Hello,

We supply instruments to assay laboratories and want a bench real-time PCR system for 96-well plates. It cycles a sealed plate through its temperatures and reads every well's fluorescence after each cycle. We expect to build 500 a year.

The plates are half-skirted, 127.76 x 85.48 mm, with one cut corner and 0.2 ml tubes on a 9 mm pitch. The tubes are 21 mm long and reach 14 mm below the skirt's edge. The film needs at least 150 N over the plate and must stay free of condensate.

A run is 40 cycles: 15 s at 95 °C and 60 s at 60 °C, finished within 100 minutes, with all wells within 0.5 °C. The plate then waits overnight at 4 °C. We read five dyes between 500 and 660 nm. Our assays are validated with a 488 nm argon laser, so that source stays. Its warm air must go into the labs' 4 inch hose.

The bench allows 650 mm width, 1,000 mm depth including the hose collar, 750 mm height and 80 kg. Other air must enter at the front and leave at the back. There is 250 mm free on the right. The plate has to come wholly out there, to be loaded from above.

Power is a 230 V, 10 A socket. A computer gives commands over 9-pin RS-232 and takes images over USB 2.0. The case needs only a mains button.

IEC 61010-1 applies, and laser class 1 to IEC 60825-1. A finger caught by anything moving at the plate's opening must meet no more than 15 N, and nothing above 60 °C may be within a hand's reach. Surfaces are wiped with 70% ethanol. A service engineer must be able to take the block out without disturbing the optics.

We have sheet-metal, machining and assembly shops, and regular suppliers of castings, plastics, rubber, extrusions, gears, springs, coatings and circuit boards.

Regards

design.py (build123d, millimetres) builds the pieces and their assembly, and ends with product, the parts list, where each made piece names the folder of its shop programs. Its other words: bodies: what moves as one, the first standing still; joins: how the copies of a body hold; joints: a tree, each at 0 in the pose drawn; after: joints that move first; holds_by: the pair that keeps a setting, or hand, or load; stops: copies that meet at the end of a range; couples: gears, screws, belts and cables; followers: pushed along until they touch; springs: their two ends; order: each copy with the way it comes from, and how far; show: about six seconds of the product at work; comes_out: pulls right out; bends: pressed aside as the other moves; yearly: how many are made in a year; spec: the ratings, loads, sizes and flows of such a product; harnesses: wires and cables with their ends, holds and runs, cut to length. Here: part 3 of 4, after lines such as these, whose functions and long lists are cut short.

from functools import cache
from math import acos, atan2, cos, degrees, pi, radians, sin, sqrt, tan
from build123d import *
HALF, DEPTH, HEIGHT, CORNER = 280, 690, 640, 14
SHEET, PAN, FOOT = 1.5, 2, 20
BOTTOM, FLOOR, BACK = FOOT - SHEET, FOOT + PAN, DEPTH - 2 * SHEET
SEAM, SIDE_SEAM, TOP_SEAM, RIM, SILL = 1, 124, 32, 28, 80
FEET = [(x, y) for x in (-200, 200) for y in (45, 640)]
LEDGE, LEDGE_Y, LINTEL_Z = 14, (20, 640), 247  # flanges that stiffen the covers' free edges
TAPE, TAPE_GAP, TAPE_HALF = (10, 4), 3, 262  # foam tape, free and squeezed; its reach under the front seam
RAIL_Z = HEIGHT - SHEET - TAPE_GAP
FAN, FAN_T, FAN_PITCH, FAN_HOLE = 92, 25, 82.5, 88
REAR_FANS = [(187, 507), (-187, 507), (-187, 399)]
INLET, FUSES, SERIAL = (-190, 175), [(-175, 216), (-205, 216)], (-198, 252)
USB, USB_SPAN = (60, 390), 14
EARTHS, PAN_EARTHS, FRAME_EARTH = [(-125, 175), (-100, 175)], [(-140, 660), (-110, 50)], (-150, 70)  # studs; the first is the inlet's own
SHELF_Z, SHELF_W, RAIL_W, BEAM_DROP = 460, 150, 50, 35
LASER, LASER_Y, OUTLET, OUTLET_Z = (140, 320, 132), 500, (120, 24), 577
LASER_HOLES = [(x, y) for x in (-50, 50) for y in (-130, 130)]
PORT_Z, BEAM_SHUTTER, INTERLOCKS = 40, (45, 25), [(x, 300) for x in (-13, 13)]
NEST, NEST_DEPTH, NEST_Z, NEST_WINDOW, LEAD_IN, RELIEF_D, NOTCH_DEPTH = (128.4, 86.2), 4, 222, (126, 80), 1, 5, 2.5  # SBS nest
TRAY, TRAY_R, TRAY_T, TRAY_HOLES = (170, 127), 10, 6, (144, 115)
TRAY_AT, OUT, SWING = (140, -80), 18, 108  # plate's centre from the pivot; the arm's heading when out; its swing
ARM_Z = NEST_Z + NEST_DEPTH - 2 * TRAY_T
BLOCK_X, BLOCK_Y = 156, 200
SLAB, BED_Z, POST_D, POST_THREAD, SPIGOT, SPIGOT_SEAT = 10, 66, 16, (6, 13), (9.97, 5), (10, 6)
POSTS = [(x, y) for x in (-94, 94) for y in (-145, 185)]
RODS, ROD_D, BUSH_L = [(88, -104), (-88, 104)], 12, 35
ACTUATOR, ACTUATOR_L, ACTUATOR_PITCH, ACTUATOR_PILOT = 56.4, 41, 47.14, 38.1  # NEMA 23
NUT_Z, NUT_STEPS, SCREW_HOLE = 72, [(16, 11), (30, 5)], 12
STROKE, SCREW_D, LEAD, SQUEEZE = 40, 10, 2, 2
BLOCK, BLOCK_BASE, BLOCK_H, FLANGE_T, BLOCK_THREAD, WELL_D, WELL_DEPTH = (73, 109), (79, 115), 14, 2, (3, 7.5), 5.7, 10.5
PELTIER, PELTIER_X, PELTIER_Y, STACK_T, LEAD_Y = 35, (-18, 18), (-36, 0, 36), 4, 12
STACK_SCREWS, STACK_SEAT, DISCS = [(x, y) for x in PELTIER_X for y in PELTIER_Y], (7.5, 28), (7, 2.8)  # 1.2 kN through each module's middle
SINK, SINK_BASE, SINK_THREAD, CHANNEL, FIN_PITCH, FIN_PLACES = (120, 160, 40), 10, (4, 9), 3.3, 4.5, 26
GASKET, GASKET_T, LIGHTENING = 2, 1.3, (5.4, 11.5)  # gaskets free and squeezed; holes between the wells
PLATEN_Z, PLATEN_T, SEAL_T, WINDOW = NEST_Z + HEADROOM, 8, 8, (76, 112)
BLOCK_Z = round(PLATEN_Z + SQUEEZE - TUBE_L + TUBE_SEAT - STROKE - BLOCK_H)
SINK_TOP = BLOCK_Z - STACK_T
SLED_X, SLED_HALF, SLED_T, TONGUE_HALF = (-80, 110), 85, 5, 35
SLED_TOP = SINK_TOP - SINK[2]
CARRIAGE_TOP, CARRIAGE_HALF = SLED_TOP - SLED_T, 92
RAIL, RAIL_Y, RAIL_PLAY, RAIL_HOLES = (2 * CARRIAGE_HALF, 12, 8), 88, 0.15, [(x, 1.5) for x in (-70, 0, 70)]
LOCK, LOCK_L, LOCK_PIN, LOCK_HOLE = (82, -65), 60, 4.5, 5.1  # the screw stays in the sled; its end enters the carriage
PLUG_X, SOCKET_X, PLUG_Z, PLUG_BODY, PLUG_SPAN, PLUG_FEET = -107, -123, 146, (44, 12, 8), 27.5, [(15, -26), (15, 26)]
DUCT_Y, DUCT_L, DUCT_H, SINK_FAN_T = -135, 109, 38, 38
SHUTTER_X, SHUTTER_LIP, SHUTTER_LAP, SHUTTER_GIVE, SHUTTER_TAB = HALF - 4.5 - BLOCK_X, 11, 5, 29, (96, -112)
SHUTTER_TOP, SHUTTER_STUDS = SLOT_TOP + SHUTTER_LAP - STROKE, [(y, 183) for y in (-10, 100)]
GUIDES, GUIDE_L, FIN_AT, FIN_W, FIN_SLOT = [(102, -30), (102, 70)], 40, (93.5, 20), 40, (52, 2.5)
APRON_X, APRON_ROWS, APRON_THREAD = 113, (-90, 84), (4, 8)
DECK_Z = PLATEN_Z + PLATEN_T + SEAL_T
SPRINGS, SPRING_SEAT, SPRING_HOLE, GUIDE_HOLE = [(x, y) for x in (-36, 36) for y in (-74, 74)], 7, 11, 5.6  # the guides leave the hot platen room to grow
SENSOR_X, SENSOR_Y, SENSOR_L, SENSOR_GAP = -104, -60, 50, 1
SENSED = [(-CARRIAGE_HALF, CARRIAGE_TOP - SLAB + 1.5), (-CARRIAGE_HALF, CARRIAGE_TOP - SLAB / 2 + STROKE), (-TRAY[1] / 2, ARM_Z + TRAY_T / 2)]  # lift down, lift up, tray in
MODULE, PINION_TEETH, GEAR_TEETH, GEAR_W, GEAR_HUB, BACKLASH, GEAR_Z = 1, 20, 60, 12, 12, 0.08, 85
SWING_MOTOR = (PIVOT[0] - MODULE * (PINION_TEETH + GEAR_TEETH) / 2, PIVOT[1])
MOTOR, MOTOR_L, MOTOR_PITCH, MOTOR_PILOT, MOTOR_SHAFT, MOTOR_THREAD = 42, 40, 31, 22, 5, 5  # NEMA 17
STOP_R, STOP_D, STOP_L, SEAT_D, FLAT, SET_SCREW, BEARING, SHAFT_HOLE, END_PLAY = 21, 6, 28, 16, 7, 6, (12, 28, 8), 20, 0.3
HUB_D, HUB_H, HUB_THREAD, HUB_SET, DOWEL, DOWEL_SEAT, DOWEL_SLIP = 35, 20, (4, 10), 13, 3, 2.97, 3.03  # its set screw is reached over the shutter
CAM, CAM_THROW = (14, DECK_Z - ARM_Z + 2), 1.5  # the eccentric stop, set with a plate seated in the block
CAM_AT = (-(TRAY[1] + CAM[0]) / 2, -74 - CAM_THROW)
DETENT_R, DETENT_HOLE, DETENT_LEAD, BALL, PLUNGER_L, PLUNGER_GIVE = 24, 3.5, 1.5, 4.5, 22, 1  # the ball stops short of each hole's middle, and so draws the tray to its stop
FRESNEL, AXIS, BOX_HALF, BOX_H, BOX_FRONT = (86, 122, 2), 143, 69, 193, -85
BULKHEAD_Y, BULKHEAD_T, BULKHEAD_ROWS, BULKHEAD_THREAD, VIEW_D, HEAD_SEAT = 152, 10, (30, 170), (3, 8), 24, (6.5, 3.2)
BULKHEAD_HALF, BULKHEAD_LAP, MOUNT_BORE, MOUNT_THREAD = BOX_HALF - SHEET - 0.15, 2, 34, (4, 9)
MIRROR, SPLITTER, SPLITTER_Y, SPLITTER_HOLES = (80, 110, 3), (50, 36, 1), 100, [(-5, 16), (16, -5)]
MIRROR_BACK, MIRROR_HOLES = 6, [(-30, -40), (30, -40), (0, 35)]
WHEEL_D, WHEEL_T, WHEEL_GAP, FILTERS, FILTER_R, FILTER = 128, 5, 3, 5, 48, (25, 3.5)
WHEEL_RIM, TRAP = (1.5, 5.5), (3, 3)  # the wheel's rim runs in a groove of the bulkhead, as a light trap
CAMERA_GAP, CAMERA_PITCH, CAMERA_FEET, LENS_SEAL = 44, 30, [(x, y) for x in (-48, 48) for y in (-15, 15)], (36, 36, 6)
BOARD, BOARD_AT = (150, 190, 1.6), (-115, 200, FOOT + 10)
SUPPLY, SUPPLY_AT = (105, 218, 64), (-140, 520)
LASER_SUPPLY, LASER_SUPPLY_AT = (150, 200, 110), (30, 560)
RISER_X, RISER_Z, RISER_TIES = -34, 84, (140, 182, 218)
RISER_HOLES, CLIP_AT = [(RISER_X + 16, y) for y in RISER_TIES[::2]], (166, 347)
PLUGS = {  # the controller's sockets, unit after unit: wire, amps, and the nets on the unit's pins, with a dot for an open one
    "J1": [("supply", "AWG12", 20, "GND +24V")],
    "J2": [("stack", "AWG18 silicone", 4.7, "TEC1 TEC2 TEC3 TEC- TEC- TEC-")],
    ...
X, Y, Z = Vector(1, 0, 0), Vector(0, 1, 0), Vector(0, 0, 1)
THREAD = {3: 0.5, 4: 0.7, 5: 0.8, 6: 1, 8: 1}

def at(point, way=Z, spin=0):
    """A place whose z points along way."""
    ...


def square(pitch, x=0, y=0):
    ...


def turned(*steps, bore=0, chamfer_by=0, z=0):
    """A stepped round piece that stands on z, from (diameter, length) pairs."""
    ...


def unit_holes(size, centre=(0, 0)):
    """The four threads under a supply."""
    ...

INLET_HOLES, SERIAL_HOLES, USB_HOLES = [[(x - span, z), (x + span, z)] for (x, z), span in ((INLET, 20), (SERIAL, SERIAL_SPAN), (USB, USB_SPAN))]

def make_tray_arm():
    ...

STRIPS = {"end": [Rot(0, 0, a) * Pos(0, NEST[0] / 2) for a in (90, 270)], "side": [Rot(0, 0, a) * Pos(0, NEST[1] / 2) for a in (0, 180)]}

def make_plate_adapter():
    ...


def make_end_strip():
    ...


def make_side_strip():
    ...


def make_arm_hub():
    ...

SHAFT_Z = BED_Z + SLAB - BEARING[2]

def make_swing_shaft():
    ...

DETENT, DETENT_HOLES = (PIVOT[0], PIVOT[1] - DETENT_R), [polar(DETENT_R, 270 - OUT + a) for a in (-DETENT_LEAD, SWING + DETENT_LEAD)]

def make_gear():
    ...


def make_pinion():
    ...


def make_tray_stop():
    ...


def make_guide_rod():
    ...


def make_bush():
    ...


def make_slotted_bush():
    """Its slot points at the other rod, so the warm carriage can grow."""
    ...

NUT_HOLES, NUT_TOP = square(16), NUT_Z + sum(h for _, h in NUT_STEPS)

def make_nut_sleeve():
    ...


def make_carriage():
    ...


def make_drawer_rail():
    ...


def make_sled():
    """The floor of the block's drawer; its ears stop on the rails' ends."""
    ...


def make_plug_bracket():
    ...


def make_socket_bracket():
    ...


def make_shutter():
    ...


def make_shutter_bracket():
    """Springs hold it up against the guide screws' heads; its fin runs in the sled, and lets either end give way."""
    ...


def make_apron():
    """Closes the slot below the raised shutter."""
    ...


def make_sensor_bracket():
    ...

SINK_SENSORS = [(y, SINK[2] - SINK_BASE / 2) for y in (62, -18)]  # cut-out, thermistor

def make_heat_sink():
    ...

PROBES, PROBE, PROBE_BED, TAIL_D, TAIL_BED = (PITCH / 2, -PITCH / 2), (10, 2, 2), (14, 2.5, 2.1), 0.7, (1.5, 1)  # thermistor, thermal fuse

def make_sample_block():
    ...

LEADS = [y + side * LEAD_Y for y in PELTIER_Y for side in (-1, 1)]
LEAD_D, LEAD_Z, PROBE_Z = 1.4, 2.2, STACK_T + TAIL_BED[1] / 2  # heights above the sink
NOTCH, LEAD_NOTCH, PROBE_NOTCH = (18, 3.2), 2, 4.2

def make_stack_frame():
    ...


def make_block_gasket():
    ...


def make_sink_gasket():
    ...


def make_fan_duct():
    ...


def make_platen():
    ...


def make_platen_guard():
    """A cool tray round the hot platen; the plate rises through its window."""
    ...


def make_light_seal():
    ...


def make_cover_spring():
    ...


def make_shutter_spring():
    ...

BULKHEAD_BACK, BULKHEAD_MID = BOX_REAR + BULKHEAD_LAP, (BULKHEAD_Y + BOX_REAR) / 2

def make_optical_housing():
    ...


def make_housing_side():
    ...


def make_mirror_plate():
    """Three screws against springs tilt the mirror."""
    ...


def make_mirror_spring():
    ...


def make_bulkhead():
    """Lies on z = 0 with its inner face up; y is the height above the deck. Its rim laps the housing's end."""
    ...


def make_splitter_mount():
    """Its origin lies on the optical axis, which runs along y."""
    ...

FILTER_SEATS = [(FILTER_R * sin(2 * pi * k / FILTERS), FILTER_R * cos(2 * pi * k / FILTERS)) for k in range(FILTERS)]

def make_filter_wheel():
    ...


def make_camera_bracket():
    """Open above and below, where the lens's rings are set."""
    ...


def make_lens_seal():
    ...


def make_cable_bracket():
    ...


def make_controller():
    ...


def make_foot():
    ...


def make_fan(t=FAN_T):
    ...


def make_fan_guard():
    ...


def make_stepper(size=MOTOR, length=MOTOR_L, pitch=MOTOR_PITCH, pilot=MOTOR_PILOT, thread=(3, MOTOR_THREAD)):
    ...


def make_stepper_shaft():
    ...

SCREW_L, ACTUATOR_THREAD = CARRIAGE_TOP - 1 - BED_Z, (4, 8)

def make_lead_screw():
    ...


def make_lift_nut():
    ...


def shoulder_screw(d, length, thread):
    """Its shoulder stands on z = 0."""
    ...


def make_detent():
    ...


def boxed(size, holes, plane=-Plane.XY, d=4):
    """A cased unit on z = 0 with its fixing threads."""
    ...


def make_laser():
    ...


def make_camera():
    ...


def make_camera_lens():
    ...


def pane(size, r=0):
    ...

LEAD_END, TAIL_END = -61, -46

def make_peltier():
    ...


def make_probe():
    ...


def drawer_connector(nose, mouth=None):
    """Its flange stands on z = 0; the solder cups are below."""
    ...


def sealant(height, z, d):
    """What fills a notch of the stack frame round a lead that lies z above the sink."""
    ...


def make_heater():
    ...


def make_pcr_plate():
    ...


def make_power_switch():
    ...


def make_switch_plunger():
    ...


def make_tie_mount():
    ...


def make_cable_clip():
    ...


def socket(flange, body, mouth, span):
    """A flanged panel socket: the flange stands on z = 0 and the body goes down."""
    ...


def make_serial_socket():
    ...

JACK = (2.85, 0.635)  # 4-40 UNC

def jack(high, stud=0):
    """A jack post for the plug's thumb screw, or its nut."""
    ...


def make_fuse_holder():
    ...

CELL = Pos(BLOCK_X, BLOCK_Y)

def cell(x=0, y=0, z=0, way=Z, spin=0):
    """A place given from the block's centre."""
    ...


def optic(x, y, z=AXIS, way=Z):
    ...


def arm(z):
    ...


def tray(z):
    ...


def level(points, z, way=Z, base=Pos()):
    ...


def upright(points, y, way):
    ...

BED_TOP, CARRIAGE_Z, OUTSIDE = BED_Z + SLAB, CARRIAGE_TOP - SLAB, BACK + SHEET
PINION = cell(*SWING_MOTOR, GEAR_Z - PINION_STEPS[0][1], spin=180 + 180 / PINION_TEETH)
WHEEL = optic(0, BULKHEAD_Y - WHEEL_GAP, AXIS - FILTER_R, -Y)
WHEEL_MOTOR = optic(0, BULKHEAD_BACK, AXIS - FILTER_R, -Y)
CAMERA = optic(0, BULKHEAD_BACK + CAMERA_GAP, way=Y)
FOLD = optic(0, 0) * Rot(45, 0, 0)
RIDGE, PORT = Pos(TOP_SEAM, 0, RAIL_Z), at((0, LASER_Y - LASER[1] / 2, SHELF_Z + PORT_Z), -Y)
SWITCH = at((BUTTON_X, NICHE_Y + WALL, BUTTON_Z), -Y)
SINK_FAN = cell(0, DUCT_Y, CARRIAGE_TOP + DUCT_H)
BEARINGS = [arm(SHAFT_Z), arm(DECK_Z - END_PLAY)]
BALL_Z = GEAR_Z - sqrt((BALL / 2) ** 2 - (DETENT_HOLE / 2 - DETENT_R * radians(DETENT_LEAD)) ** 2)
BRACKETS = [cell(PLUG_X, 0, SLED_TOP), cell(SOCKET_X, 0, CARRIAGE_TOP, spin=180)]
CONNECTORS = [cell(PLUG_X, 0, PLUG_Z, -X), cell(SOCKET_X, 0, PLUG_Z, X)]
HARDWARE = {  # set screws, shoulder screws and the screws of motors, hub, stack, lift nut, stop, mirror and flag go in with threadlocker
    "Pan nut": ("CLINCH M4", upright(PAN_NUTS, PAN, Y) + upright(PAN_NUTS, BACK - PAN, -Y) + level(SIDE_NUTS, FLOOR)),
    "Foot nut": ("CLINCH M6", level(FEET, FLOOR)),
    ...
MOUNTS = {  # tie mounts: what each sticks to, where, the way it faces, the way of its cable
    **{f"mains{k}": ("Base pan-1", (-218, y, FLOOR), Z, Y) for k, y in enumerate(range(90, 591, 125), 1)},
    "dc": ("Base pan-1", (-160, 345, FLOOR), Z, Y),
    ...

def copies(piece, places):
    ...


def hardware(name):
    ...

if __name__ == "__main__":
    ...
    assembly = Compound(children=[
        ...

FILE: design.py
        *copies(make_guide_rod(), level(RODS, BED_TOP - SPIGOT[1], Z, CELL)),  # Guide rod
        cell(z=BED_TOP) * make_sensor_bracket(),  # Sensor bracket-1
        cell(z=CARRIAGE_Z) * make_carriage(),  # Carriage-1
        cell(*RODS[0], CARRIAGE_TOP - BUSH_L) * make_bush(),  # Bush-1
        cell(*RODS[1], CARRIAGE_TOP - BUSH_L, spin=degrees(atan2(RODS[1][1], RODS[1][0]))) * make_slotted_bush(),  # Slotted bush-1
        cell(z=NUT_TOP) * make_nut_sleeve(),  # Nut sleeve-1
        *copies(make_drawer_rail(), [cell(z=CARRIAGE_TOP, spin=a) * Pos(0, RAIL_Y) for a in (180, 0)]),  # Drawer rail
        cell(APRON_X, 0, CARRIAGE_TOP) * make_apron(),  # Apron-1
        cell(z=CARRIAGE_TOP) * make_sled(),  # Sled-1
        BRACKETS[0] * make_plug_bracket(),  # Plug bracket-1
        BRACKETS[1] * make_socket_bracket(),  # Socket bracket-1
        CELL * make_shutter(),  # Shutter-1
        CELL * make_shutter_bracket(),  # Shutter bracket-1
        *copies(make_shutter_spring(), level(GUIDES, SLED_TOP, Z, CELL)),  # Shutter spring
        cell(z=CARRIAGE_TOP) * make_fan_duct(),  # Fan duct-1
        cell(z=SLED_TOP) * make_heat_sink(),  # Heat sink-1
        cell(z=BLOCK_Z) * make_sample_block(),  # Sample block-1
        cell(z=SINK_TOP) * make_sink_gasket(),  # Sink gasket-1
        cell(z=BLOCK_Z + FLANGE_T) * make_block_gasket(),  # Block gasket-1
        cell(z=SINK_TOP + GASKET_T) * make_stack_frame(),  # Stack frame-1
        cell(z=PLATEN_Z) * make_platen(),  # Platen-1
        cell(z=PLATEN_Z) * make_platen_guard(),  # Platen guard-1
        cell(CAM_AT[0], CAM_AT[1] + CAM_THROW, DECK_Z - CAM[1]) * make_tray_stop(),  # Tray stop-1
        cell(z=DECK_Z - SEAL_T) * make_light_seal(),  # Light seal-1
        *copies(make_cover_spring(), level(SPRINGS, DECK_Z - SEAL_T, Z, CELL)),  # Cover spring
        arm(SHAFT_Z) * make_swing_shaft(),  # Swing shaft-1
        arm(GEAR_Z) * make_gear(),  # Gear-1
        PINION * make_pinion(),  # Pinion-1
        arm(ARM_Z - HUB_H) * make_arm_hub(),  # Arm hub-1
        arm(ARM_Z) * make_tray_arm(),  # Tray arm-1
        tray(ARM_Z + TRAY_T) * make_plate_adapter(),  # Plate adapter-1
        *copies(make_end_strip(), [tray(NEST_Z) * p for p in STRIPS["end"]]),  # End strip
        *copies(make_side_strip(), [tray(NEST_Z) * p for p in STRIPS["side"]]),  # Side strip
        optic(0, 0, 0) * make_optical_housing(),  # Optical housing-1
        optic(0, 0, 0) * make_housing_side(),  # Housing side-1
        optic(0, BULKHEAD_BACK, 0, -Y) * make_bulkhead(),  # Bulkhead-1
        optic(0, SPLITTER_Y) * make_splitter_mount(),  # Splitter mount-1
        WHEEL * Pos(0, 0, -WHEEL_RIM[1]) * make_filter_wheel(),  # Filter wheel-1
        optic(0, BULKHEAD_BACK, way=Y) * make_camera_bracket(),  # Camera bracket-1
        optic(0, BULKHEAD_BACK, way=Y) * make_lens_seal(),  # Lens seal-1
        FOLD * Pos(0, 0, MIRROR[2]) * make_mirror_plate(),  # Mirror plate-1
        *copies(make_mirror_spring(), level(MIRROR_HOLES, MIRROR[2] + MIRROR_BACK, Z, FOLD)),  # Mirror spring
        Pos() * make_cable_bracket(),  # Cable bracket-1
        Pos(BOARD_AT) * make_controller(),  # Controller-1
        tray(NEST_Z) * make_pcr_plate(),  # PCR plate-1
        optic(0, 0, -FRESNEL[2]) * pane(FRESNEL, 6),  # Fresnel lens-1
        FOLD * pane(MIRROR),  # Fold mirror-1
        optic(0, SPLITTER_Y) * Rot(0, 0, -45) * Rot(-90, 0, 0) * pane(SPLITTER),  # Dichroic splitter-1
        *copies(turned(FILTER), level(FILTER_SEATS, WHEEL_T - FILTER[1], Z, WHEEL)),  # Emission filter
        optic(-BOX_HALF - 25, SPLITTER_Y, way=X) * turned((20, 25), (12, 12)),  # Beam expander-1
        CAMERA * make_camera(),  # Camera-1
        CAMERA * make_camera_lens(),  # Camera lens-1
        Pos(0, LASER_Y, SHELF_Z) * make_laser(),  # Laser head-1
        PORT * turned((25.4, 5), BEAM_SHUTTER, z=-5),  # Beam shutter-1
        *copies(turned((8, 24), (12, TAPE_GAP / 2), (3, TAPE_GAP / 2), z=-24), level(INTERLOCKS, 0, Z, RIDGE)),  # Cover switch
        Pos(*LASER_SUPPLY_AT, FLOOR) * boxed(LASER_SUPPLY, unit_holes(LASER_SUPPLY)),  # Laser supply-1
        Pos(*SUPPLY_AT, FLOOR) * boxed(SUPPLY, unit_holes(SUPPLY)),  # Power supply-1
        *copies(make_peltier(), [cell(0, y, SINK_TOP) for y in PELTIER_Y]),  # Peltier module
        *copies(turned(DISCS, bore=3.2), level(STACK_SCREWS, SLED_TOP + STACK_SEAT[1], -Z, CELL)),  # Spring washer
        cell(0, PROBES[0], BLOCK_Z) * make_probe(),  # Block probe-1
        cell(0, PROBES[1], BLOCK_Z) * make_probe(),  # Block fuse-1
        CONNECTORS[0] * drawer_connector((40, 10)),  # Drawer plug-1
        CONNECTORS[1] * drawer_connector((44, 14), (40.6, 10.6)),  # Drawer socket-1
        cell(*LOCK, SLED_TOP) * shoulder_screw(6, LOCK_L, SLED_T + LOCK_PIN),  # Lock screw-1
        *copies(shoulder_screw(6, GUIDE_L, SLED_T), level(GUIDES, SLED_TOP, Z, CELL)),  # Guide screw
        *copies(sealant(LEAD_NOTCH, LEAD_Z, LEAD_D), [cell(0, y, SINK_TOP + GASKET_T) for y in LEADS]),  # Lead seal
        *copies(sealant(PROBE_NOTCH, PROBE_Z, TAIL_D), [cell(0, y, SINK_TOP + GASKET_T) for y in PROBES]),  # Probe seal
        cell(-SINK[0] / 2 - 12, SINK_SENSORS[0][0], SLED_TOP + SINK_SENSORS[0][1], X) * turned((16, 12), (4, 6)),  # Cut-out-1
        cell(-SINK[0] / 2 - 8, SINK_SENSORS[1][0], SLED_TOP + SINK_SENSORS[1][1], X) * turned((8, 8), (4, 6)),  # Sink probe-1
        cell(z=PLATEN_Z + PLATEN_T) * make_heater(),  # Cover heater-1
        *copies(shoulder_screw(5, SEAL_T + SLAB, 5), level(SPRINGS, PLATEN_Z + PLATEN_T, Z, CELL)),  # Shoulder screw
        *copies(make_stepper(), [cell(*SWING_MOTOR, BED_Z), WHEEL_MOTOR]),  # Stepper
        *copies(make_stepper_shaft(), [PINION * Pos(0, 0, BED_Z - PINION.position.Z), WHEEL_MOTOR]),  # Stepper shaft
        cell(z=BED_Z) * make_stepper(ACTUATOR, ACTUATOR_L, ACTUATOR_PITCH, ACTUATOR_PILOT, ACTUATOR_THREAD),  # Lift motor-1
        cell(z=BED_Z) * make_lead_screw(),  # Lead screw-1
        cell(z=NUT_Z) * make_lift_nut(),  # Lift nut-1
        cell(*DETENT, BALL_Z + BALL / 2 - PLUNGER_GIVE) * make_detent(),  # Detent-1
        cell(*DETENT, BALL_Z) * Sphere(BALL / 2),  # Detent ball-1
        *copies(turned(BEARING[1:], bore=17.2), BEARINGS),  # Bearing outer
        *copies(turned((17.1, BEARING[2]), bore=BEARING[0]), BEARINGS),  # Bearing inner
        *copies(turned((8, SENSOR_L)), [cell(x - SENSOR_GAP, SENSOR_Y, z, -X) for x, z in SENSED]),  # Position sensor
        optic(0, BULKHEAD_Y, AXIS - 2 * FILTER_R, Y) * turned((8, SENSOR_L)),  # Home sensor-1
        cell(*SHUTTER_TAB, SHUTTER_TOP + STROKE + SENSOR_GAP) * turned((8, SENSOR_L)),  # Shutter sensor-1
        *copies(make_fan(), upright(REAR_FANS, BACK, -Y)),  # Fan
        SINK_FAN * make_fan(SINK_FAN_T),  # Sink fan-1
        *copies(make_fan_guard(), upright(REAR_FANS, OUTSIDE, Y) + [SINK_FAN * Pos(0, 0, SINK_FAN_T)]),  # Fan guard
        SWITCH * make_power_switch(),  # Power switch-1
        SWITCH * make_switch_plunger(),  # Switch plunger-1
        at((INLET[0], OUTSIDE, INLET[1]), Y) * socket((50, 24, 3), (27.5, 20, 20), (24.5, 16.5, 17), 20),  # Mains inlet-1
        at((SERIAL[0], OUTSIDE, SERIAL[1]), Y) * make_serial_socket(),  # Serial socket-1
        *copies(jack(5, 8), upright(SERIAL_HOLES, OUTSIDE + 1, Y)),  # Jack post
        *copies(jack(2), upright(SERIAL_HOLES, BACK, -Y)),  # Jack nut
        at((USB[0], OUTSIDE, USB[1]), Y) * socket((36, 18, 3), (18.5, 14.5, 22), (8.5, 7.8, 9), USB_SPAN),  # USB socket-1
        *copies(make_fuse_holder(), upright(FUSES, OUTSIDE + 9, -Y)),  # Fuse holder
        *copies(make_foot(), level(FEET, 0)),  # Foot
        Pos(0, TAPE[0] / 2 - SEAM, RAIL_Z) * pane((2 * TAPE_HALF, *TAPE)),  # Front tape-1
        RIDGE * at((0, DEPTH / 2, 0), spin=90) * pane((DEPTH - 2 * (TAPE[0] - SEAM), *TAPE)),  # Ridge tape-1
        optic(0, BOX_FRONT, 0) * pane((2 * BULKHEAD_HALF, *TAPE)),  # Housing tape-1
        *copies(make_tie_mount(), [at(place, way) for _, place, way, _ in MOUNTS.values()]),  # Tie mount
        at((CLIP_AT[0], BACK, CLIP_AT[1]), -Y) * make_cable_clip(),  # Cable clip-1
        *hardware("Pan nut"),  # Pan nut
        *hardware("Foot nut"),  # Foot nut
        *hardware("Standoff"),  # Standoff
        *hardware("Shelf nut"),  # Shelf nut
        *hardware("Rail nut"),  # Rail nut
        *hardware("Cover nut"),  # Cover nut
        *hardware("Hood nut"),  # Hood nut
        *hardware("Duct nut"),  # Duct nut
        *hardware("Riser nut"),  # Riser nut
        *hardware("Cover stud"),  # Cover stud
        *hardware("Earth stud"),  # Earth stud
        *hardware("Earth washer"),  # Earth washer
        *hardware("Earth nut"),  # Earth nut
        *hardware("Panel insert"),  # Panel insert
        *hardware("Panel screw"),  # Panel screw
        *hardware("Grille screw"),  # Grille screw
        *hardware("Front screw"),  # Front screw
        *hardware("Rear screw"),  # Rear screw
        *hardware("Cover washer"),  # Cover washer
        *hardware("Cover screw"),  # Cover screw
        *hardware("Side washer"),  # Side washer
        *hardware("Side screw"),  # Side screw
        *hardware("Hood screw"),  # Hood screw
        *hardware("Supply screw"),  # Supply screw
        *hardware("Riser screw"),  # Riser screw
        *hardware("Clip screw"),  # Clip screw
        *hardware("Clip nut"),  # Clip nut
        *hardware("Laser screw"),  # Laser screw
        *hardware("Board screw"),  # Board screw
        *hardware("Fan screw"),  # Fan screw
        *hardware("Fan nut"),  # Fan nut
        *hardware("Socket screw"),  # Socket screw
        *hardware("Socket nut"),  # Socket nut
        *hardware("Holder nut"),  # Holder nut
        *hardware("Switch nut"),  # Switch nut
        *hardware("Leg screw"),  # Leg screw
        *hardware("Bed screw"),  # Bed screw
        *hardware("Post screw"),  # Post screw
        *hardware("Deck screw"),  # Deck screw
        *hardware("Motor screw"),  # Motor screw
        *hardware("Actuator screw"),  # Actuator screw
        *hardware("Flange screw"),  # Flange screw
        *hardware("Rail screw"),  # Rail screw
        *hardware("Apron screw"),  # Apron screw
        *hardware("Sink screw"),  # Sink screw
        *hardware("Stack screw"),  # Stack screw
        *hardware("Frame screw"),  # Frame screw
        *hardware("Angle screw"),  # Angle screw
        *hardware("Connector screw"),  # Connector screw
        *hardware("Connector nut"),  # Connector nut
        *hardware("Duct screw"),  # Duct screw
        *hardware("Sink fan screw"),  # Sink fan screw
        *hardware("Shutter stud"),  # Shutter stud
        *hardware("Shutter nut"),  # Shutter nut
        *hardware("Guard screw"),  # Guard screw
        *hardware("Stop screw"),  # Stop screw
        *hardware("Rod clip"),  # Rod clip
        *hardware("Bracket screw"),  # Bracket screw
        *hardware("Sensor nut"),  # Sensor nut
        *hardware("Interlock nut"),  # Interlock nut
        *hardware("Stop pin"),  # Stop pin
        *hardware("Shaft set screw"),  # Shaft set screw
        *hardware("Motor set screw"),  # Motor set screw
        *hardware("Hub screw"),  # Hub screw
        *hardware("Hub dowel"),  # Hub dowel
        *hardware("Adapter screw"),  # Adapter screw
        *hardware("Housing screw"),  # Housing screw
        *hardware("Splitter screw"),  # Splitter screw
        *hardware("Bulkhead screw"),  # Bulkhead screw
        *hardware("Wheel motor screw"),  # Wheel motor screw
        *hardware("Camera screw"),  # Camera screw
        *hardware("Camera foot screw"),  # Camera foot screw
        *hardware("Mirror screw"),  # Mirror screw
        *hardware("Flag screw"),  # Flag screw
        *hardware("Expander nut"),  # Expander nut
    ])

PAINT, BLACK, ALU, ZINC, STEEL = "#d6d4cd paint", "black anodised aluminium", "aluminium", "zinc steel", "stainless steel"
MADE = {  # material, finish: pieces
    ("PC-ABS V0", "#d6d4cd plastic"): ["Front panel"],
    ("PC-ABS V0", "#4d525c plastic"): ["Grille"],
    ("PC-ABS V0", "#686d78 plastic"): ["Power button"],
    ("steel DC01", PAINT): ["Left cover", "Right cover", "Side panel", "Rear sill", "Hood floor", "Hood wall", "Hood top", "Collar", "Shutter", "Apron", "Lintel"],
    ("steel DC01", "black paint"): ["Front frame"],
    ("galvanised steel DX51D", ZINC): ["Base pan", "Rear panel", "Shelf", "Ridge rail", "Fan duct", "Sensor bracket", "Cable bracket", "Plug bracket", "Socket bracket", "Camera bracket"],
    ("aluminium 5052-H32", BLACK): ["Optical housing", "Housing side", "Platen guard", "Shutter bracket"],
    ("aluminium 6061-T6", BLACK): ["Tray arm", "Arm hub", "Deck", "Platen", "Bulkhead", "Splitter mount", "Filter wheel", "Mirror plate", "Carriage", "Sled"],
    ("aluminium 6061-T6", ALU): ["Bed", "Leg", "Post", "Nut sleeve", "Sample block"],
    ("aluminium 6063-T6", ALU): ["Heat sink"],
    ("stainless steel 303", STEEL): ["Swing shaft", "Guide rod", "Pinion", "Tray stop"],
    ("brass C360", "brass"): ["Gear", "Drawer rail"],
    ("bronze CuSn12", "bronze"): ["Bush", "Slotted bush"],
    ("beryllium copper", "copper"): ["End strip", "Side strip"],
    ("PC", "clear"): ["Plate adapter"],
    ("PPS-GF40", "black plastic"): ["Stack frame"],
    ("foam", "black rubber"): ["Light seal", "Lens seal", "Sink gasket", "Block gasket"],  # extra soft silicone foam, 10 kPa at a quarter's squeeze, to 200 C
    ("spring steel", "steel"): ["Cover spring", "Shutter spring", "Mirror spring"],
    ("FR4", "green plastic"): ["Controller"],
}
STEPPER, LIFT_MOTOR = "stepper motor NEMA 17 x 40, 1 A, 0.4 Nm", "stepper motor NEMA 23 x 41, 1 A, 0.55 Nm, with Tr10x2 lead screw and bearings for 890 N of thrust"
PUSH_SWITCH, SEALANT = "latching push switch, two poles, 250 V 10 A, 3 mm, 4 N", "neutral-cure RTV silicone sealant"
PLUNGER, FOAM_TAPE = "ball spring plunger M8x1 x 22, 30 N, with locking patch", "self-adhesive closed-cell EPDM foam tape 10 x 4"
BOUGHT = {  # as sold, finish, grams
    "PCR plate": ("96-well PCR plate, 0.2 ml, polypropylene, sealed", "#eeeeee plastic", 25),
    "Fresnel lens": ("Fresnel lens 86 x 122, f 300, COC", "clear", 25),
    "Fold mirror": ("front-surface optical mirror 80 x 110 x 3", "chrome", 66),
    "Dichroic splitter": ("dichroic long-pass beam splitter 505 nm, 50 x 36 x 1", "clear", 5),
    "Emission filter": ("band-pass filter 25 x 3.5 in its ring; set of 520, 550, 580, 610 and 650 nm", "#b8502c plastic", 4),
    "Beam expander": ("fibre beam expander with diffuser, SMA to M12x1", BLACK, 25),
    "Camera": ("cooled CCD camera 24 V 12 W, C-mount, USB 2.0, trigger input", BLACK, 500),
    "Camera lens": ("C-mount lens 16 mm f/1.4", BLACK, 80),
    "Laser head": ("air-cooled argon laser head 488 nm 20 mW, with blower, thermal cut-out and interlock socket", "dark grey paint", 6500),
    "Beam shutter": ("solenoid laser shutter 24 V 2 W, shut by its spring, with fibre port", BLACK, 110),
    "Cover switch": ("ball plunger interlock switch M8x1, 24 V 1 A, closed when pressed", STEEL, 8),
    "Laser supply": ("enclosed argon laser power supply 230 V 1200 W with fan and standby input", ZINC, 3500),
    "Power supply": ("enclosed power supply 230 V to 24 V 600 W with fan", ALU, 1500),
    "Peltier module": ("pair of Peltier cycling modules 35 x 35 x 4 in series, centre hole, graphite foil on both faces, 24 V 4.7 A 113 W", "white plastic", 40),
    "Spring washer": ("four conical spring washers DIN 6796 M3, stacked in series", "blackened steel", 0.6),
    "Block probe": ("NTC thermistor probe 10k, 0.1 K, 10 x 2 x 2", "black plastic", 0.3),
    "Block fuse": ("thermal fuse 130 C 1 A, 10 x 2 x 2", "white plastic", 0.3),
    "Drawer plug": ("drawer connector, plug, 12 poles 10 A, solder cups", "black plastic", 20),
    "Drawer socket": ("drawer connector, socket with floating contacts, 12 poles 10 A, solder cups", "black plastic", 20),
    "Lock screw": ("shoulder screw 6 x 60, M5", STEEL, 17),
    "Guide screw": ("shoulder screw 6 x 40, M5 x 5", STEEL, 12),
    "Lead seal": (SEALANT, "grey rubber", 0.02), "Probe seal": (SEALANT, "grey rubber", 0.05),
    "Sink probe": ("NTC thermistor 10k on M4 stud", "brass", 4),
    "Cut-out": ("bimetal thermal cut-out 85 C 16 A on M4 stud", "black plastic", 8),
    "Cover heater": ("polyimide foil heater 24 V 60 W, faced with black foil, with thermistor and thermal fuse", "black plastic", 5),
    "Shoulder screw": ("shoulder screw 5 x 18, M4", STEEL, 5),
    "Stepper": (STEPPER, "dark grey paint", 250), "Stepper shaft": (STEPPER, STEEL, 8),
    "Lift motor": (LIFT_MOTOR, "dark grey paint", 480), "Lead screw": (LIFT_MOTOR, STEEL, 40),
    "Lift nut": ("bronze flange nut Tr10x2", "bronze", 35),
    "Detent": (PLUNGER, STEEL, 6), "Detent ball": (PLUNGER, STEEL, 0.4),
    "Position sensor": ("inductive proximity sensor M8x1 x 50, 24 V NPN, 2 mm on all metals", STEEL, 15),
    "Home sensor": ("inductive proximity sensor M8x1 x 50, 24 V NPN, 2 mm on all metals, M8 plug", STEEL, 15),
    "Shutter sensor": ("inductive proximity sensor M8x1 x 50, 24 V PNP 200 mA, 2 mm, M8 plug", STEEL, 15),
    "Fan": ("axial fan 92 x 25, 24 V 6 W, 130 m3/h, with tabs", "black plastic", 100),

    "Sink fan": ("axial fan 92 x 38, 24 V 22 W, 250 m3/h, 300 Pa, with tabs", "black plastic", 210),
    "Fan guard": ("wire fan guard 92", "chrome", 20),
    "Power switch": (PUSH_SWITCH, "black plastic", 20), "Switch plunger": (PUSH_SWITCH, "white plastic", 2),
    "Mains inlet": ("IEC C14 mains inlet 250 V 10 A, flanged", "black plastic", 12),
    "Serial socket": ("D-sub 9 socket with solder cups", STEEL, 8),
    "Jack post": ("D-sub jack post 4-40", STEEL, 1), "Jack nut": ("small-pattern nut 4-40", STEEL, 0.3),
    "USB socket": ("USB 2.0 panel feed-through, B outside and A inside, flanged", "black plastic", 10),
    **{f"{name} tape": (FOAM_TAPE, "black rubber", grams) for name, grams in (("Front", 3), ("Ridge", 4), ("Housing", 1))},
    "Fuse holder": ("panel fuse holder M12x1 with 5 x 20 fuse, 250 V T10 A", "black plastic", 10),
    "Tie mount": ("self-adhesive cable tie mount 19 x 19", "white plastic", 1),
    "Cable clip": ("nylon P-clip 3.2", "white plastic", 0.5),
    "Foot": ("rubber foot 40 x 20 on a steel M6 stud", "black rubber", 45),
}
PIECES = {name: {"folder": name.lower().replace(" ", "_"), "material": material, "finish": finish} for (material, finish), names in MADE.items() for name in names}
PIECES |= {name: {"bought": sold, "finish": finish, "grams": grams} for name, (sold, finish, grams) in BOUGHT.items()}
PIECES |= {name: {"bought": sold, "finish": "brass" if "INSERT" in sold else STEEL} for name, (sold, _) in HARDWARE.items()} | {f"Bearing {ring}": {"bought": "BEARING 6001"} for ring in ("inner", "outer")}
THREADS = {  # of bought pieces: outside or not, diameter, pitch, from and to
    "Lead screw": (True, SCREW_D, LEAD, 2.5, SCREW_L), "Lift nut": (False, SCREW_D, LEAD, 0, NUT_TOP - NUT_Z), "Foot": (True, 6, 1, FOOT, FOOT + 10),
    "Shoulder screw": (True, 4, 0.7, -5, 0), "Guide screw": (True, 5, 0.8, -SLED_T, 0), "Lock screw": (True, 5, 0.8, -SLED_T - LOCK_PIN, 0),
    **dict.fromkeys(("Position sensor", "Home sensor", "Shutter sensor"), (True, 8, 1, 0, SENSOR_L)), "Detent": (True, 8, 1, -PLUNGER_L, 0), "Cover switch": (True, 8, 1, -24, 0),
    "Cut-out": (True, 4, 0.7, 12, 18), "Sink probe": (True, 4, 0.7, 8, 14), "Fuse holder": (True, 12, 1, 9, 21), "Power switch": (True, 12, 1, 0, 12),
    "Jack post": (True, *JACK, -8, 0), "Jack nut": (False, *JACK, 0, 2), "Beam expander": (True, 12, 1, 25, 37),
    "Camera": (False, 25.4, 0.794, 0, 6), "Camera lens": (True, 25.4, 0.794, 0, 4), "Beam shutter": (True, 25.4, 0.794, -5, 0),
}
for name, (male, d, pitch, low, high) in THREADS.items():
    PIECES[name]["threads"] = [{"male": male, "d": d, "pitch": pitch, "from": [0, 0, low], "to": [0, 0, high]}]
for name, holes, d, low, high in (("Stepper", square(MOTOR_PITCH), 3, 0, -MOTOR_THREAD), ("Lift motor", square(ACTUATOR_PITCH), 4, 0, -ACTUATOR_THREAD[1]), ("Camera", square(CAMERA_PITCH), 3, 0, 9),
                                  ("Lift nut", NUT_HOLES, 3, NUT_TOP - NUT_Z, NUT_STEPS[0][1]), ("Laser head", LASER_HOLES, 4, 0, 9),
                                  ("Laser supply", unit_holes(LASER_SUPPLY), 4, 0, 9), ("Power supply", unit_holes(SUPPLY), 4, 0, 9)):
    PIECES[name].setdefault("threads", []).extend({"male": False, "d": d, "pitch": THREAD[d], "from": [x, y, low], "to": [x, y, high]} for x, y in holes)
PIECES["Laser head"]["threads"].append({"male": False, "d": 25.4, "pitch": 0.794, "from": [0, -LASER[1] / 2, PORT_Z], "to": [0, 7 - LASER[1] / 2, PORT_Z]})
for name in ("Front tape", "Ridge tape", "Housing tape"):
    PIECES[name]["material"] = "foam"
PIECES["PCR plate"]["material"] = "PP medical"


def each(name, first=1, last=None):
    return [f"{name}-{k}" for k in range(first, (last or len(HARDWARE[name][1])) + 1)]


def put(names, way=Z, travel=40):
    return {"put": [names] if isinstance(names, str) else names, "from": list(way), "travel": travel}


def group(name, first, *steps):
    return {"group": name, "steps": [{"put": [first] if isinstance(first, str) else first}, *steps]}


def joined(names, to, how="press"):
    return [[name, to, how] for name in names]


def mounts(host):
    return [f"Tie mount-{k}" for k, mount in enumerate(MOUNTS.values(), 1) if mount[0] == host]


def point(x, y, z):
    return [BLOCK_X + x, BLOCK_Y + y, z]


ALONG_ARM, STRIP_COPIES = arm(0).x_axis.direction, each("End strip", 1, 2) + each("Side strip", 1, 2)
MODULES, SEALS = each("Peltier module", 1, len(PELTIER_Y)), each("Lead seal", 1, len(LEADS)) + each("Probe seal", 1, len(PROBES))
LIFT_TURNS, RATIO = 360 * STROKE / LEAD, GEAR_TEETH / PINION_TEETH
TRAY_IN, PLATE_OUT, MOTOR_TORQUE, LIFT_TORQUE = SWING * RATIO, 25, 400, 550
UNLOCKED, DRAWER_OUT = 6 * 360, 250
DISC_STACKS = each("Spring washer", 1, len(STACK_SCREWS))

ORDER = [
    {"put": ["Base pan-1"]},
    put(each("Pan nut", 1, 4), Y), put(each("Pan nut", 5, 8), -Y), put(each("Pan nut", 9) + each("Foot nut")), put(each("Standoff") + each("Foot", 1, 4) + each("Earth stud", 3, 4), -Z),
    put("Side panel-1", -X, 80), put("Side panel-2", X, 80), put(each("Side washer"), -Z), put(each("Side screw"), -Z),
    put(["Power supply-1", "Laser supply-1", "Controller-1"]), put(each("Supply screw"), -Z), put(each("Board screw")),
    group("riser", "Cable bracket-1", put(each("Riser nut"))), put("@riser"), put(each("Riser screw"), -Z), put(mounts("Base pan-1")),
    put(each("Leg", 1, 4)), put(each("Leg screw"), -Z),
    group("bed", "Bed-1",
          put(["Lift motor-1", "Lead screw-1"], -Z, 90), put(["Stepper-1", "Stepper shaft-1"], -Z), put(each("Motor screw") + each("Actuator screw")),
          put("Pinion-1"), put("Motor set screw-1", PINION.x_axis.direction, 15), put(["Detent-1", "Detent ball-1"], -Z), put("Lift nut-1", Z, 60), put("Nut sleeve-1"),
          put(each("Post", 1, 4) + each("Guide rod", 1, 2)), put(each("Post screw"), -Z),
          put("Sensor bracket-1"), put(each("Bracket screw")),
          put(each("Position sensor", 1, 2), -X, 60), put(each("Sensor nut", 1, 2), -X, 50), put(each("Sensor nut", 4, 5), X)),
    put("@bed", Z, 120), put(each("Bed screw")),
    group("duct", "Fan duct-1", put(each("Duct nut"), -Z), put("Sink fan-1"), put("Fan guard-4"), put(each("Sink fan screw"), Z, 50)),
    group("socket", "Socket bracket-1", put("Drawer socket-1", X), put(each("Connector screw", 3), X), put(each("Connector nut", 3), -X)),
    group("lift", "Carriage-1",
          put(["Bush-1", "Slotted bush-1"], -Z), put(each("Drawer rail", 1, 2)), put(each("Rail screw")), put("Apron-1", X), put(each("Apron screw"), X),
          put("@duct"), put("@socket"), put(each("Duct screw") + each("Angle screw", 3) + mounts("Carriage-1")), put(mounts("Fan duct-1"), -X)),
    put("@lift", Z, 200), put(each("Flange screw"), Z, 45),  # tightened once the nut has centred itself on the screw
    put(each("Rod clip"), -X, 9), put("Position sensor-3", -X, 60), put("Sensor nut-3", -X), put("Sensor nut-6", X, 45),
    group("plug", "Plug bracket-1", put("Drawer plug-1", -X), put(each("Connector screw", 1, 2), -X), put(each("Connector nut", 1, 2), X)),
    group("block", "Sample block-1", put(["Block probe-1", "Block fuse-1"], -Z)),
    group("shutter", "Shutter-1", put(each("Shutter stud"), X), put("Shutter bracket-1", -X), put(each("Shutter nut"), -X)),
    group("drawer", "Heat sink-1",
          put(["Cut-out-1", "Sink probe-1"], -X), put("Sink gasket-1"), put(MODULES), put("@block"), put(DISC_STACKS, -Z), put(each("Stack screw"), -Z, 60),
          put("Block gasket-1"), put("Stack frame-1"), put(each("Frame screw")), {"put": SEALS, "in_place": "poured"},
          put("Sled-1", -Z), put(each("Sink screw"), -Z), put("@plug"), put(each("Angle screw", 1, 2)),
          put(each("Shutter spring", 1, 2)), put("@shutter", Z, 50), put(each("Guide screw", 1, 2), Z, 80)),
    group("tray", "Plate adapter-1", put(STRIP_COPIES, -Z), put("Tray arm-1", -Z), put(each("Adapter screw")), put("Arm hub-1", -Z), put("Hub dowel-1"), put(each("Hub screw"))),
    group("spindle", "Gear-1", put("Stop pin-1", -Z), put("Swing shaft-1", Z, 60), put("Shaft set screw-1", ALONG_ARM), put("@tray", Z, 80), put("Shaft set screw-2", ALONG_ARM),
          put(["Bearing outer-1", "Bearing inner-1"], -Z), put(["Bearing outer-2", "Bearing inner-2"])),
    put("@spindle", Z, 200), put("@drawer", X, DRAWER_OUT), put("Lock screw-1"),
    group("platen", "Platen-1", put("Cover heater-1")),
    group("deck", "Deck-1",
          put(["Fresnel lens-1", "Housing tape-1", "Shutter sensor-1"]), put("Sensor nut-8"), put(["Light seal-1", "Tray stop-1", *each("Cover spring", 1, 4), *mounts("Deck-1")], -Z),
          put("@platen", -Z), put(each("Shoulder screw", 1, 4)), put("Platen guard-1", -Z), put([*each("Guard screw"), "Stop screw-1"], -Z, 60)),
    put("@deck", Z, 60), put(each("Deck screw")),
    group("wheel", "Filter wheel-1", put(each("Emission filter", 1, FILTERS), -Y), put("Flag screw-1", Y)),
    group("camera", "Camera-1", put("Camera bracket-1", -Y), put(each("Camera screw"), -Y), put("Camera lens-1", -Y)),
    group("bulkhead", "Bulkhead-1",
          put(["Stepper-2", "Stepper shaft-2"], Y), put(each("Wheel motor screw"), -Y), put(["Lens seal-1", *mounts("Bulkhead-1")], Y), put("@camera", Y, 60), put(each("Camera foot screw"), Y),
          put("Home sensor-1", Y), put("Sensor nut-7", Y, 60), put("@wheel", -Y), put("Motor set screw-2", X)),
    group("mirror", "Mirror plate-1", put("Fold mirror-1", -FOLD.z_axis.direction)),
    group("splitter", "Splitter mount-1", put("Dichroic splitter-1", -Y)),
    group("optics", "Optical housing-1",
          put("Housing side-1", X), put(each("Mirror spring", 1, 3), -Z, 200), put("@mirror", -Z, 200), put(each("Mirror screw"), FOLD.z_axis.direction),
          put("Beam expander-1", -X), put("Expander nut-1", X, 20), put("@splitter", -Z, 200), put(each("Splitter screw")),
          put("@bulkhead", Y), put(each("Bulkhead screw", 1, 2), -X), put(each("Bulkhead screw", 3), X), put(mounts("Optical housing-1"), -Y)),
    put("@optics"), put(each("Housing screw")),
    group("panel", "Front panel-1",
          put(each("Panel insert"), Y), put(["Power switch-1", "Switch plunger-1"], Y, 80), put("Switch nut-1", -Y, 60),
          put("Power button-1", -Y), put("Grille-1", -Y, 60), put(each("Grille screw"), Y, 60)),
    group("front", "Front frame-1", put([*each("Cover stud"), "Earth stud-5"], -Y)),
    group("hood", "Hood floor-1", put("Hood wall-1"), put(each("Hood nut"), Y, 5), put("Hood top-1"), put("Collar-1")),
    group("rear", "Rear panel-1",
          put(each("Cover nut") + mounts("Rear panel-1") + ["Cable clip-1"], -Y), put([*each("Earth stud", 1, 2), "Clip screw-1"], Y), put("Clip nut-1", -Y),
          put(each("Fan", 1, 3), -Y), put(each("Fan guard", 1, 3), Y), put(each("Fan screw"), Y), put(each("Fan nut"), -Y),
          put(["Mains inlet-1", "Serial socket-1", "USB socket-1", *each("Fuse holder", 1, 2)], Y), put(each("Socket screw") + each("Jack post", 1, 2), Y),
          put(each("Socket nut") + each("Holder nut") + each("Jack nut", 1, 2), -Y)),
    group("shelf", "Shelf-1", put(each("Shelf nut", 1, 2), Y), put(each("Shelf nut", 3), -Y), put("Laser head-1"), put(mounts("Shelf-1"), -X), put(each("Laser screw"), -Z), put("Beam shutter-1", -Y)),
    group("rail", "Ridge rail-1", put(each("Rail nut", 1, 2), Y), put(each("Rail nut", 3), -Y), put(each("Cover switch", 1, 2)), put(each("Interlock nut"), -Z)),
    put("@rear", Y, 60), put("Rear sill-1", Y), put(each("Rear screw", 1, 4), Y), put("@shelf", -Y, 20), put("@rail", Z, 60), put(each("Rear screw", 5), Y),
    put("@front", -Y), put(each("Front screw"), -Y), put("@hood", Y), put(each("Hood screw"), -Y), put("@panel", -Y, 60), {"put": each("Panel screw"), "path": [[0, 30, 0], [0, 0, HEIGHT]]},
    *[put(each(name, *studs), *way) for name in ("Earth washer", "Earth nut") for studs, way in (((1, 2), [-Y]), ((3, 4), [Z, 150]), ((5, 5), [Y]))],
    put("Front tape-1"), put("Ridge tape-1"), group("right", "Right cover-1", put("Lintel-1", -X)),
    *[{"put": [name], "path": [[0, LEDGE + 1, 0], [0, 0, HEIGHT]]} for name in ("Left cover-1", "@right")], put(each("Cover washer"), Y), put(each("Cover screw"), Y),
    put("PCR plate-1"),
]


# ---------------------------------------------------------------- wiring

COLOURS = ("white", "blue", "yellow", "orange", "violet", "grey")


def end(copy, by, place, out, **more):
    return {"on": copy, "by": by, "at": list(place), "out": list(out)} | {key: list(value) if isinstance(value, Vector) else value for key, value in more.items()}


def hold(place, along=Z, **by):
    return {"at": list(place), "along": list(along)} | by


def harness(name, after, ends, runs, holds=None, **contents):
    """The runs' tie mounts are taken up by their names."""
    ties = {key: hold(Vector(place) + way * 8.5, along, tie=f"Tie mount-{k}") for k, (key, (_, place, way, along)) in enumerate(MOUNTS.items(), 1)
            if any(key in (run["via"] if isinstance(run, dict) else run) for run in runs)}
    return {"name": name, "after": after, "ends": ends, "holds": ties | (holds or {}), "runs": runs} | contents


def loom(name, ref, after, ends, runs, holds=None):
    """A harness from one of the controller's sockets to the units that hang on it."""
    wires = [(net, f"{unit}.{k}", f"{size} {'black' if net == 'GND' else 'red' if net[0] == '+' else COLOURS[k - 1]}", amps)
             for unit, size, amps, nets in PLUGS[ref] for k, net in enumerate(nets.split(), 1) if net != "."]
    return harness(name, after, {ref: {"board": "Controller-1", "ref": ref}} | ends, runs, holds, wires=[[net, f"{ref}.{pin}", *rest] for pin, (net, *rest) in enumerate(wires, 1)])


def sleeved(*via):
    return {"via": list(via), "cover": "sleeve"}


def link(name, after, a, b, run, size, amps):
    return harness(name, after, {"a": a, "b": b}, [run], wires=[[name, "a.1", "b.1", size, amps]])


def lead(k):
    """The Peltier modules' leads, counted from the front."""
    return end(f"Peltier module-{k // 2 + 1}", "lead", point(LEAD_END, LEADS[k], SINK_TOP + LEAD_Z), -X)


def cups(half, *columns):
    """Solder cups of the drawer's plug or socket: the upper row, then the lower."""
    x, out = (PLUG_X + PLUG_BODY[2], X) if half == "plug" else (SOCKET_X - PLUG_BODY[2], -X)
    places = [point(x, 7 * (column - 3.5), PLUG_Z + z) for z in (3, -3) for column in columns]
    return end(f"Drawer {half}-1", "solder", sum(map(Vector, places), Vector()) / len(places), out, pins={str(k): place for k, place in enumerate(places, 1)})


def inlet_tab(x, z=3):
    return end("Mains inlet-1", "spade 4.8", (INLET[0] + x, OUTSIDE - 20, INLET[1] + z), -Y)


def fuse_tag(k, z):
    return end(f"Fuse holder-{k}", "solder", (FUSES[k - 1][0], OUTSIDE - 34, FUSES[k - 1][1] + z), -Y)


def earth_ring(k, out):
    return end(f"Earth stud-{k}", "ring M4", (EARTHS[k - 1][0], BACK, EARTHS[k - 1][1]), out, row=-Y)


def cut_out_tab(side):
    return end("Cut-out-1", "spade 4.8", point(-SINK[0] / 2 - 12, SINK_SENSORS[0][0] + side * 4.5, SINK_MIDDLE), -X)


LIVE, NEUTRAL, GROUND = "1.5 mm2 brown", "1.5 mm2 blue", "1.5 mm2 green-yellow"
RISERS = [{"riser": hold((RISER_X - 3, y, RISER_Z), tie="Cable bracket-1")} for y in RISER_TIES]
SINK_MIDDLE, POST_SIDE = SINK_TOP - SINK_BASE / 2, POSTS[1][0] - POST_D / 2 - 3
UNDER_TRAY = [point(LEAD_END, y, SINK_TOP + LEAD_Z) for y in PROBES]
HARNESSES = [
    link("L", "Panel screw-4", inlet_tab(7), fuse_tag(1, -3), sleeved("a", 75, "b"), LIVE, 8),
    link("N", "Panel screw-4", inlet_tab(-7), fuse_tag(2, -3), sleeved("a", 75, "b"), NEUTRAL, 8),
    link("PE", "Panel screw-4", inlet_tab(0, -5), earth_ring(1, -X), ["a", 90, "b"], GROUND, 0),
    harness("Mains", "Panel screw-4", {
        "fuse1": fuse_tag(1, 3), "fuse2": fuse_tag(2, 3),
        "switch": end("Power switch-1", "spade 4.8", (SWITCH * Pos(0, 0, -28)).position, Y, pins={str(k): list((SWITCH * Pos(*p, -28)).position) for k, p in enumerate(square(12), 1)}),
        "supply": end("Power supply-1", "ferrule", (-165, 615, FLOOR + SUPPLY[2]), Z, row=Y, pitch=7.6),
        "laser": end("Laser supply-1", "ferrule", (LASER_SUPPLY_AT[0] - LASER_SUPPLY[0] / 2, 615, 118), -X, row=Y, pitch=7.6)},
        [sleeved("switch", 145, "mains1", 127, "mains2", 127, "mains3", 127, "mains4", 127, "mains5", 172, "mains6"),
         sleeved("mains6", 195, [-215, 610, 232], "fuse1"), sleeved("mains6", 145, [-235, 625, 215], "fuse2"),
         sleeved("mains5", 155, [-212, 615, 80], [-185, 615, 120], "supply"), sleeved("supply", 160, [-130, 600, 140], "laser")],
        wires=[["L1", "fuse1.1", "switch.1", LIVE, 8], ["N1", "fuse2.1", "switch.3", NEUTRAL, 8], ["L2", "switch.2", "supply.1", LIVE, 8], ["N2", "switch.4", "supply.2", NEUTRAL, 8],
               ["L2", "supply.1", "laser.1", LIVE, 5.3], ["N2", "supply.2", "laser.2", NEUTRAL, 5.3]]),
    harness("Bonding", "Panel screw-4", {
        "stud": earth_ring(2, -Z), "supply": end("Power supply-1", "ferrule", (-135, 615, FLOOR + SUPPLY[2]), Z),
        "laser": end("Laser supply-1", "ferrule", (LASER_SUPPLY_AT[0] - LASER_SUPPLY[0] / 2, 635, 118), -X), "pan": end("Earth stud-3", "ring M4", (*PAN_EARTHS[0], FLOOR), X, row=Z)},
        [["stud", 120, "supply"], ["stud", 100, "laser"], ["stud", 170, "pan"]], wires=[["PE", "stud.1", f"{unit}.1", GROUND, 0] for unit in ("supply", "laser", "pan")]),
    link("PE front", "Panel screw-4", end("Earth stud-4", "ring M4", (*PAN_EARTHS[1], FLOOR), -X, row=Z), end("Earth stud-5", "ring M4", (FRAME_EARTH[0], 0, FRAME_EARTH[1]), -X, row=Y),
         ["a", 100, "b"], GROUND, 0),
    loom("24 V", "J1", "Riser screw-2", {"supply": end("Power supply-1", "fork", (-160, SUPPLY_AT[1] - SUPPLY[1] / 2, 45), -Y, row=X, pitch=10)}, [["J1", 95, "dc", 60, "supply"]]),
    harness("Modules", "Angle screw-2", {**{f"cups{k}": cups("plug", 3 + k) for k in (1, 2, 3)}, **{f"lead{k}": lead(k) for k in range(len(LEADS))}},
            [[f"cups{k // 2 + 1}", length, f"lead{k}"] for k, length in enumerate((80, 60, 60, 50, 50, 60))],
            wires=[[f"TEC{k // 2 + 1}" if k % 2 else "TEC-", f"cups{k // 2 + 1}.{2 - k % 2}", f"lead{k}.1", "AWG20 PTFE " + ("red" if k % 2 else "black"), 4.7] for k in range(len(LEADS))]),
    *[harness(name, "Angle screw-2", {"cups": cups("plug", column), "probe": end(f"{name}-1", "lead", point(*place), -X)}, [["cups", *way, "probe"]],
              wires=[[net, "cups.1", "probe.1", "AWG26 PTFE white", 0.01], ["GND", "cups.2", "probe.2", "AWG26 PTFE black", 0.01]])
      for name, net, column, place, way in (("Sink probe", "T_SINK", 1, (-SINK[0] / 2 - 8, SINK_SENSORS[1][0], SINK_MIDDLE), [38]), ("Block probe", "T_BLOCK", 2, (TAIL_END, PROBES[0], SINK_TOP + PROBE_Z), [66, UNDER_TRAY[0]]))],
    harness("Limit", "Angle screw-2", {"cups": cups("plug", 3), "fuse": end("Block fuse-1", "lead", point(TAIL_END, PROBES[1], SINK_TOP + PROBE_Z), -X), "a": cut_out_tab(-1), "b": cut_out_tab(1)},
            [["cups", 28, "fork"], ["fork", 42, UNDER_TRAY[1], "fuse"], ["fork", 65, "a"], ["fork", 75, "b"]], {"fork": hold(point(-84, 5, SINK_MIDDLE), Y)},
            wires=[[net, a, b, "AWG24 PTFE yellow", 0.04] for net, a, b in (("LIMIT", "cups.1", "fuse.1"), ("LOOP", "fuse.2", "a.1"), ("+24F", "b.1", "cups.2"))]),
    loom("Peltier", "J2", "Sensor nut-6", {"stack": cups("socket", 4, 5, 6)}, [["J2", 43, "riser", 115, "power", 31, "stack"]], RISERS[2]),
    loom("Positions", "J3", "Housing screw-4", {
        **{unit: end(f"Position sensor-{k}", "lead", point(x - SENSOR_GAP - SENSOR_L, SENSOR_Y, z), -X) for k, (unit, (x, z)) in enumerate(zip(("down", "up", "in"), SENSED), 1)},
        "shut": end("Shutter sensor-1", "M8 4", point(*SHUTTER_TAB, SHUTTER_TOP + STROKE + SENSOR_GAP + SENSOR_L), Z)},
        [["J3", 50, "riser"], ["riser", 70, "down"], ["riser", 105, "up"], ["riser", 175, "in"],
         ["J3", 125, "shut1", 100, [40, 55, 70], "post1", 117, "post2", 160, [42, 58, 260], "shut2", 92, "shut3", 75, "shut"]],
        RISERS[0] | {f"post{k}": hold(point(POST_SIDE, POSTS[0][1], z), tie="Post-1") for k, z in ((1, 105), (2, 220))}),
    loom("Block", "J4", "Sensor nut-6", {
        "sink": cups("socket", 1), "block": cups("socket", 2), "limit": cups("socket", 3), "fan": end("Sink fan-1", "spade 2.8", (SINK_FAN * Pos(-FAN / 2, -10, 10)).position, -X, row=Y, pitch=8)},
        [["J4", 50, "riser", 105, "signals"], ["signals", 33, "sink"], ["signals", 32, "block"], ["signals", 33, "limit"], ["signals", 155, [18, 165, 135], [66, 152, 135], [70, 118, 140], "blower", 65, "fan"]], RISERS[1]),
    loom("Drives", "J5", "Bed screw-4", {
        "lift": end("Lift motor-1", "lead", point(0, ACTUATOR / 2, BED_Z - MOTOR_L + 6), Y), "swing": end("Stepper-1", "lead", point(SWING_MOTOR[0], SWING_MOTOR[1] - MOTOR / 2, BED_Z - MOTOR_L + 6), -Y)},
        [["J5", 78, "drives1", 107, "drives2"], ["drives2", 80, "lift"], ["drives2", 115, "swing"]]),
    harness("Cover", "Shoulder screw-4", {
        "plug": end("Deck-1", "JST SM 4", (64, 285, DECK_Z - 8.5), -Y, row=X, mates="Optics.cover"),
        "heater": end("Cover heater-1", "lead", point(-56, -4, PLATEN_Z + PLATEN_T), -X), "probe": end("Cover heater-1", "lead", point(-56, 4, PLATEN_Z + PLATEN_T), -X)},
        [["plug", 29, "cover2"], ["cover2", 70, "heater"], ["cover2", 65, "probe"]],
        wires=[["+24H", "plug.1", "heater.1", "AWG24 silicone red", 2.5], ["HEATER", "plug.2", "heater.2", "AWG24 silicone blue", 2.5],
               ["T_COVER", "plug.3", "probe.1", "AWG26 silicone yellow", 0.01], ["GND", "plug.4", "probe.2", "AWG26 silicone black", 0.01]]),
    loom("Optics", "J6", "Housing screw-4", {
        "cover": end("Deck-1", "JST SM 4", (64, 285, DECK_Z - 8.5), Y, row=X, mates="Cover.plug"),
        "wheel": end("Stepper-2", "JST PH 6", (WHEEL_MOTOR * Pos(-MOTOR / 2, 0, 6 - MOTOR_L)).position, -X, row=Z),
        "home": end("Home sensor-1", "M8 4", optic(0, BULKHEAD_Y + SENSOR_L, AXIS - 2 * FILTER_R).position, Y), "camera": end("Camera-1", "JST PH 3", (CAMERA * Pos(-35, 20, 20)).position, -X, row=Y)},
        [["J6", 108, "optics1", 135, [40, 380, 70], "post1", 87, "post2"], ["post2", 90, "cover1", 29, "cover"],
         ["post2", 155, [42, 385, 260], "optics2"], ["optics2", 70, "wheel"], ["optics2", 150, [120, 445, 330], "home"], ["optics2", 110, "camera"]],
        {f"post{k}": hold(point(POST_SIDE, POSTS[1][1], z), tie="Post-2") for k, z in ((1, 115), (2, 200))}),
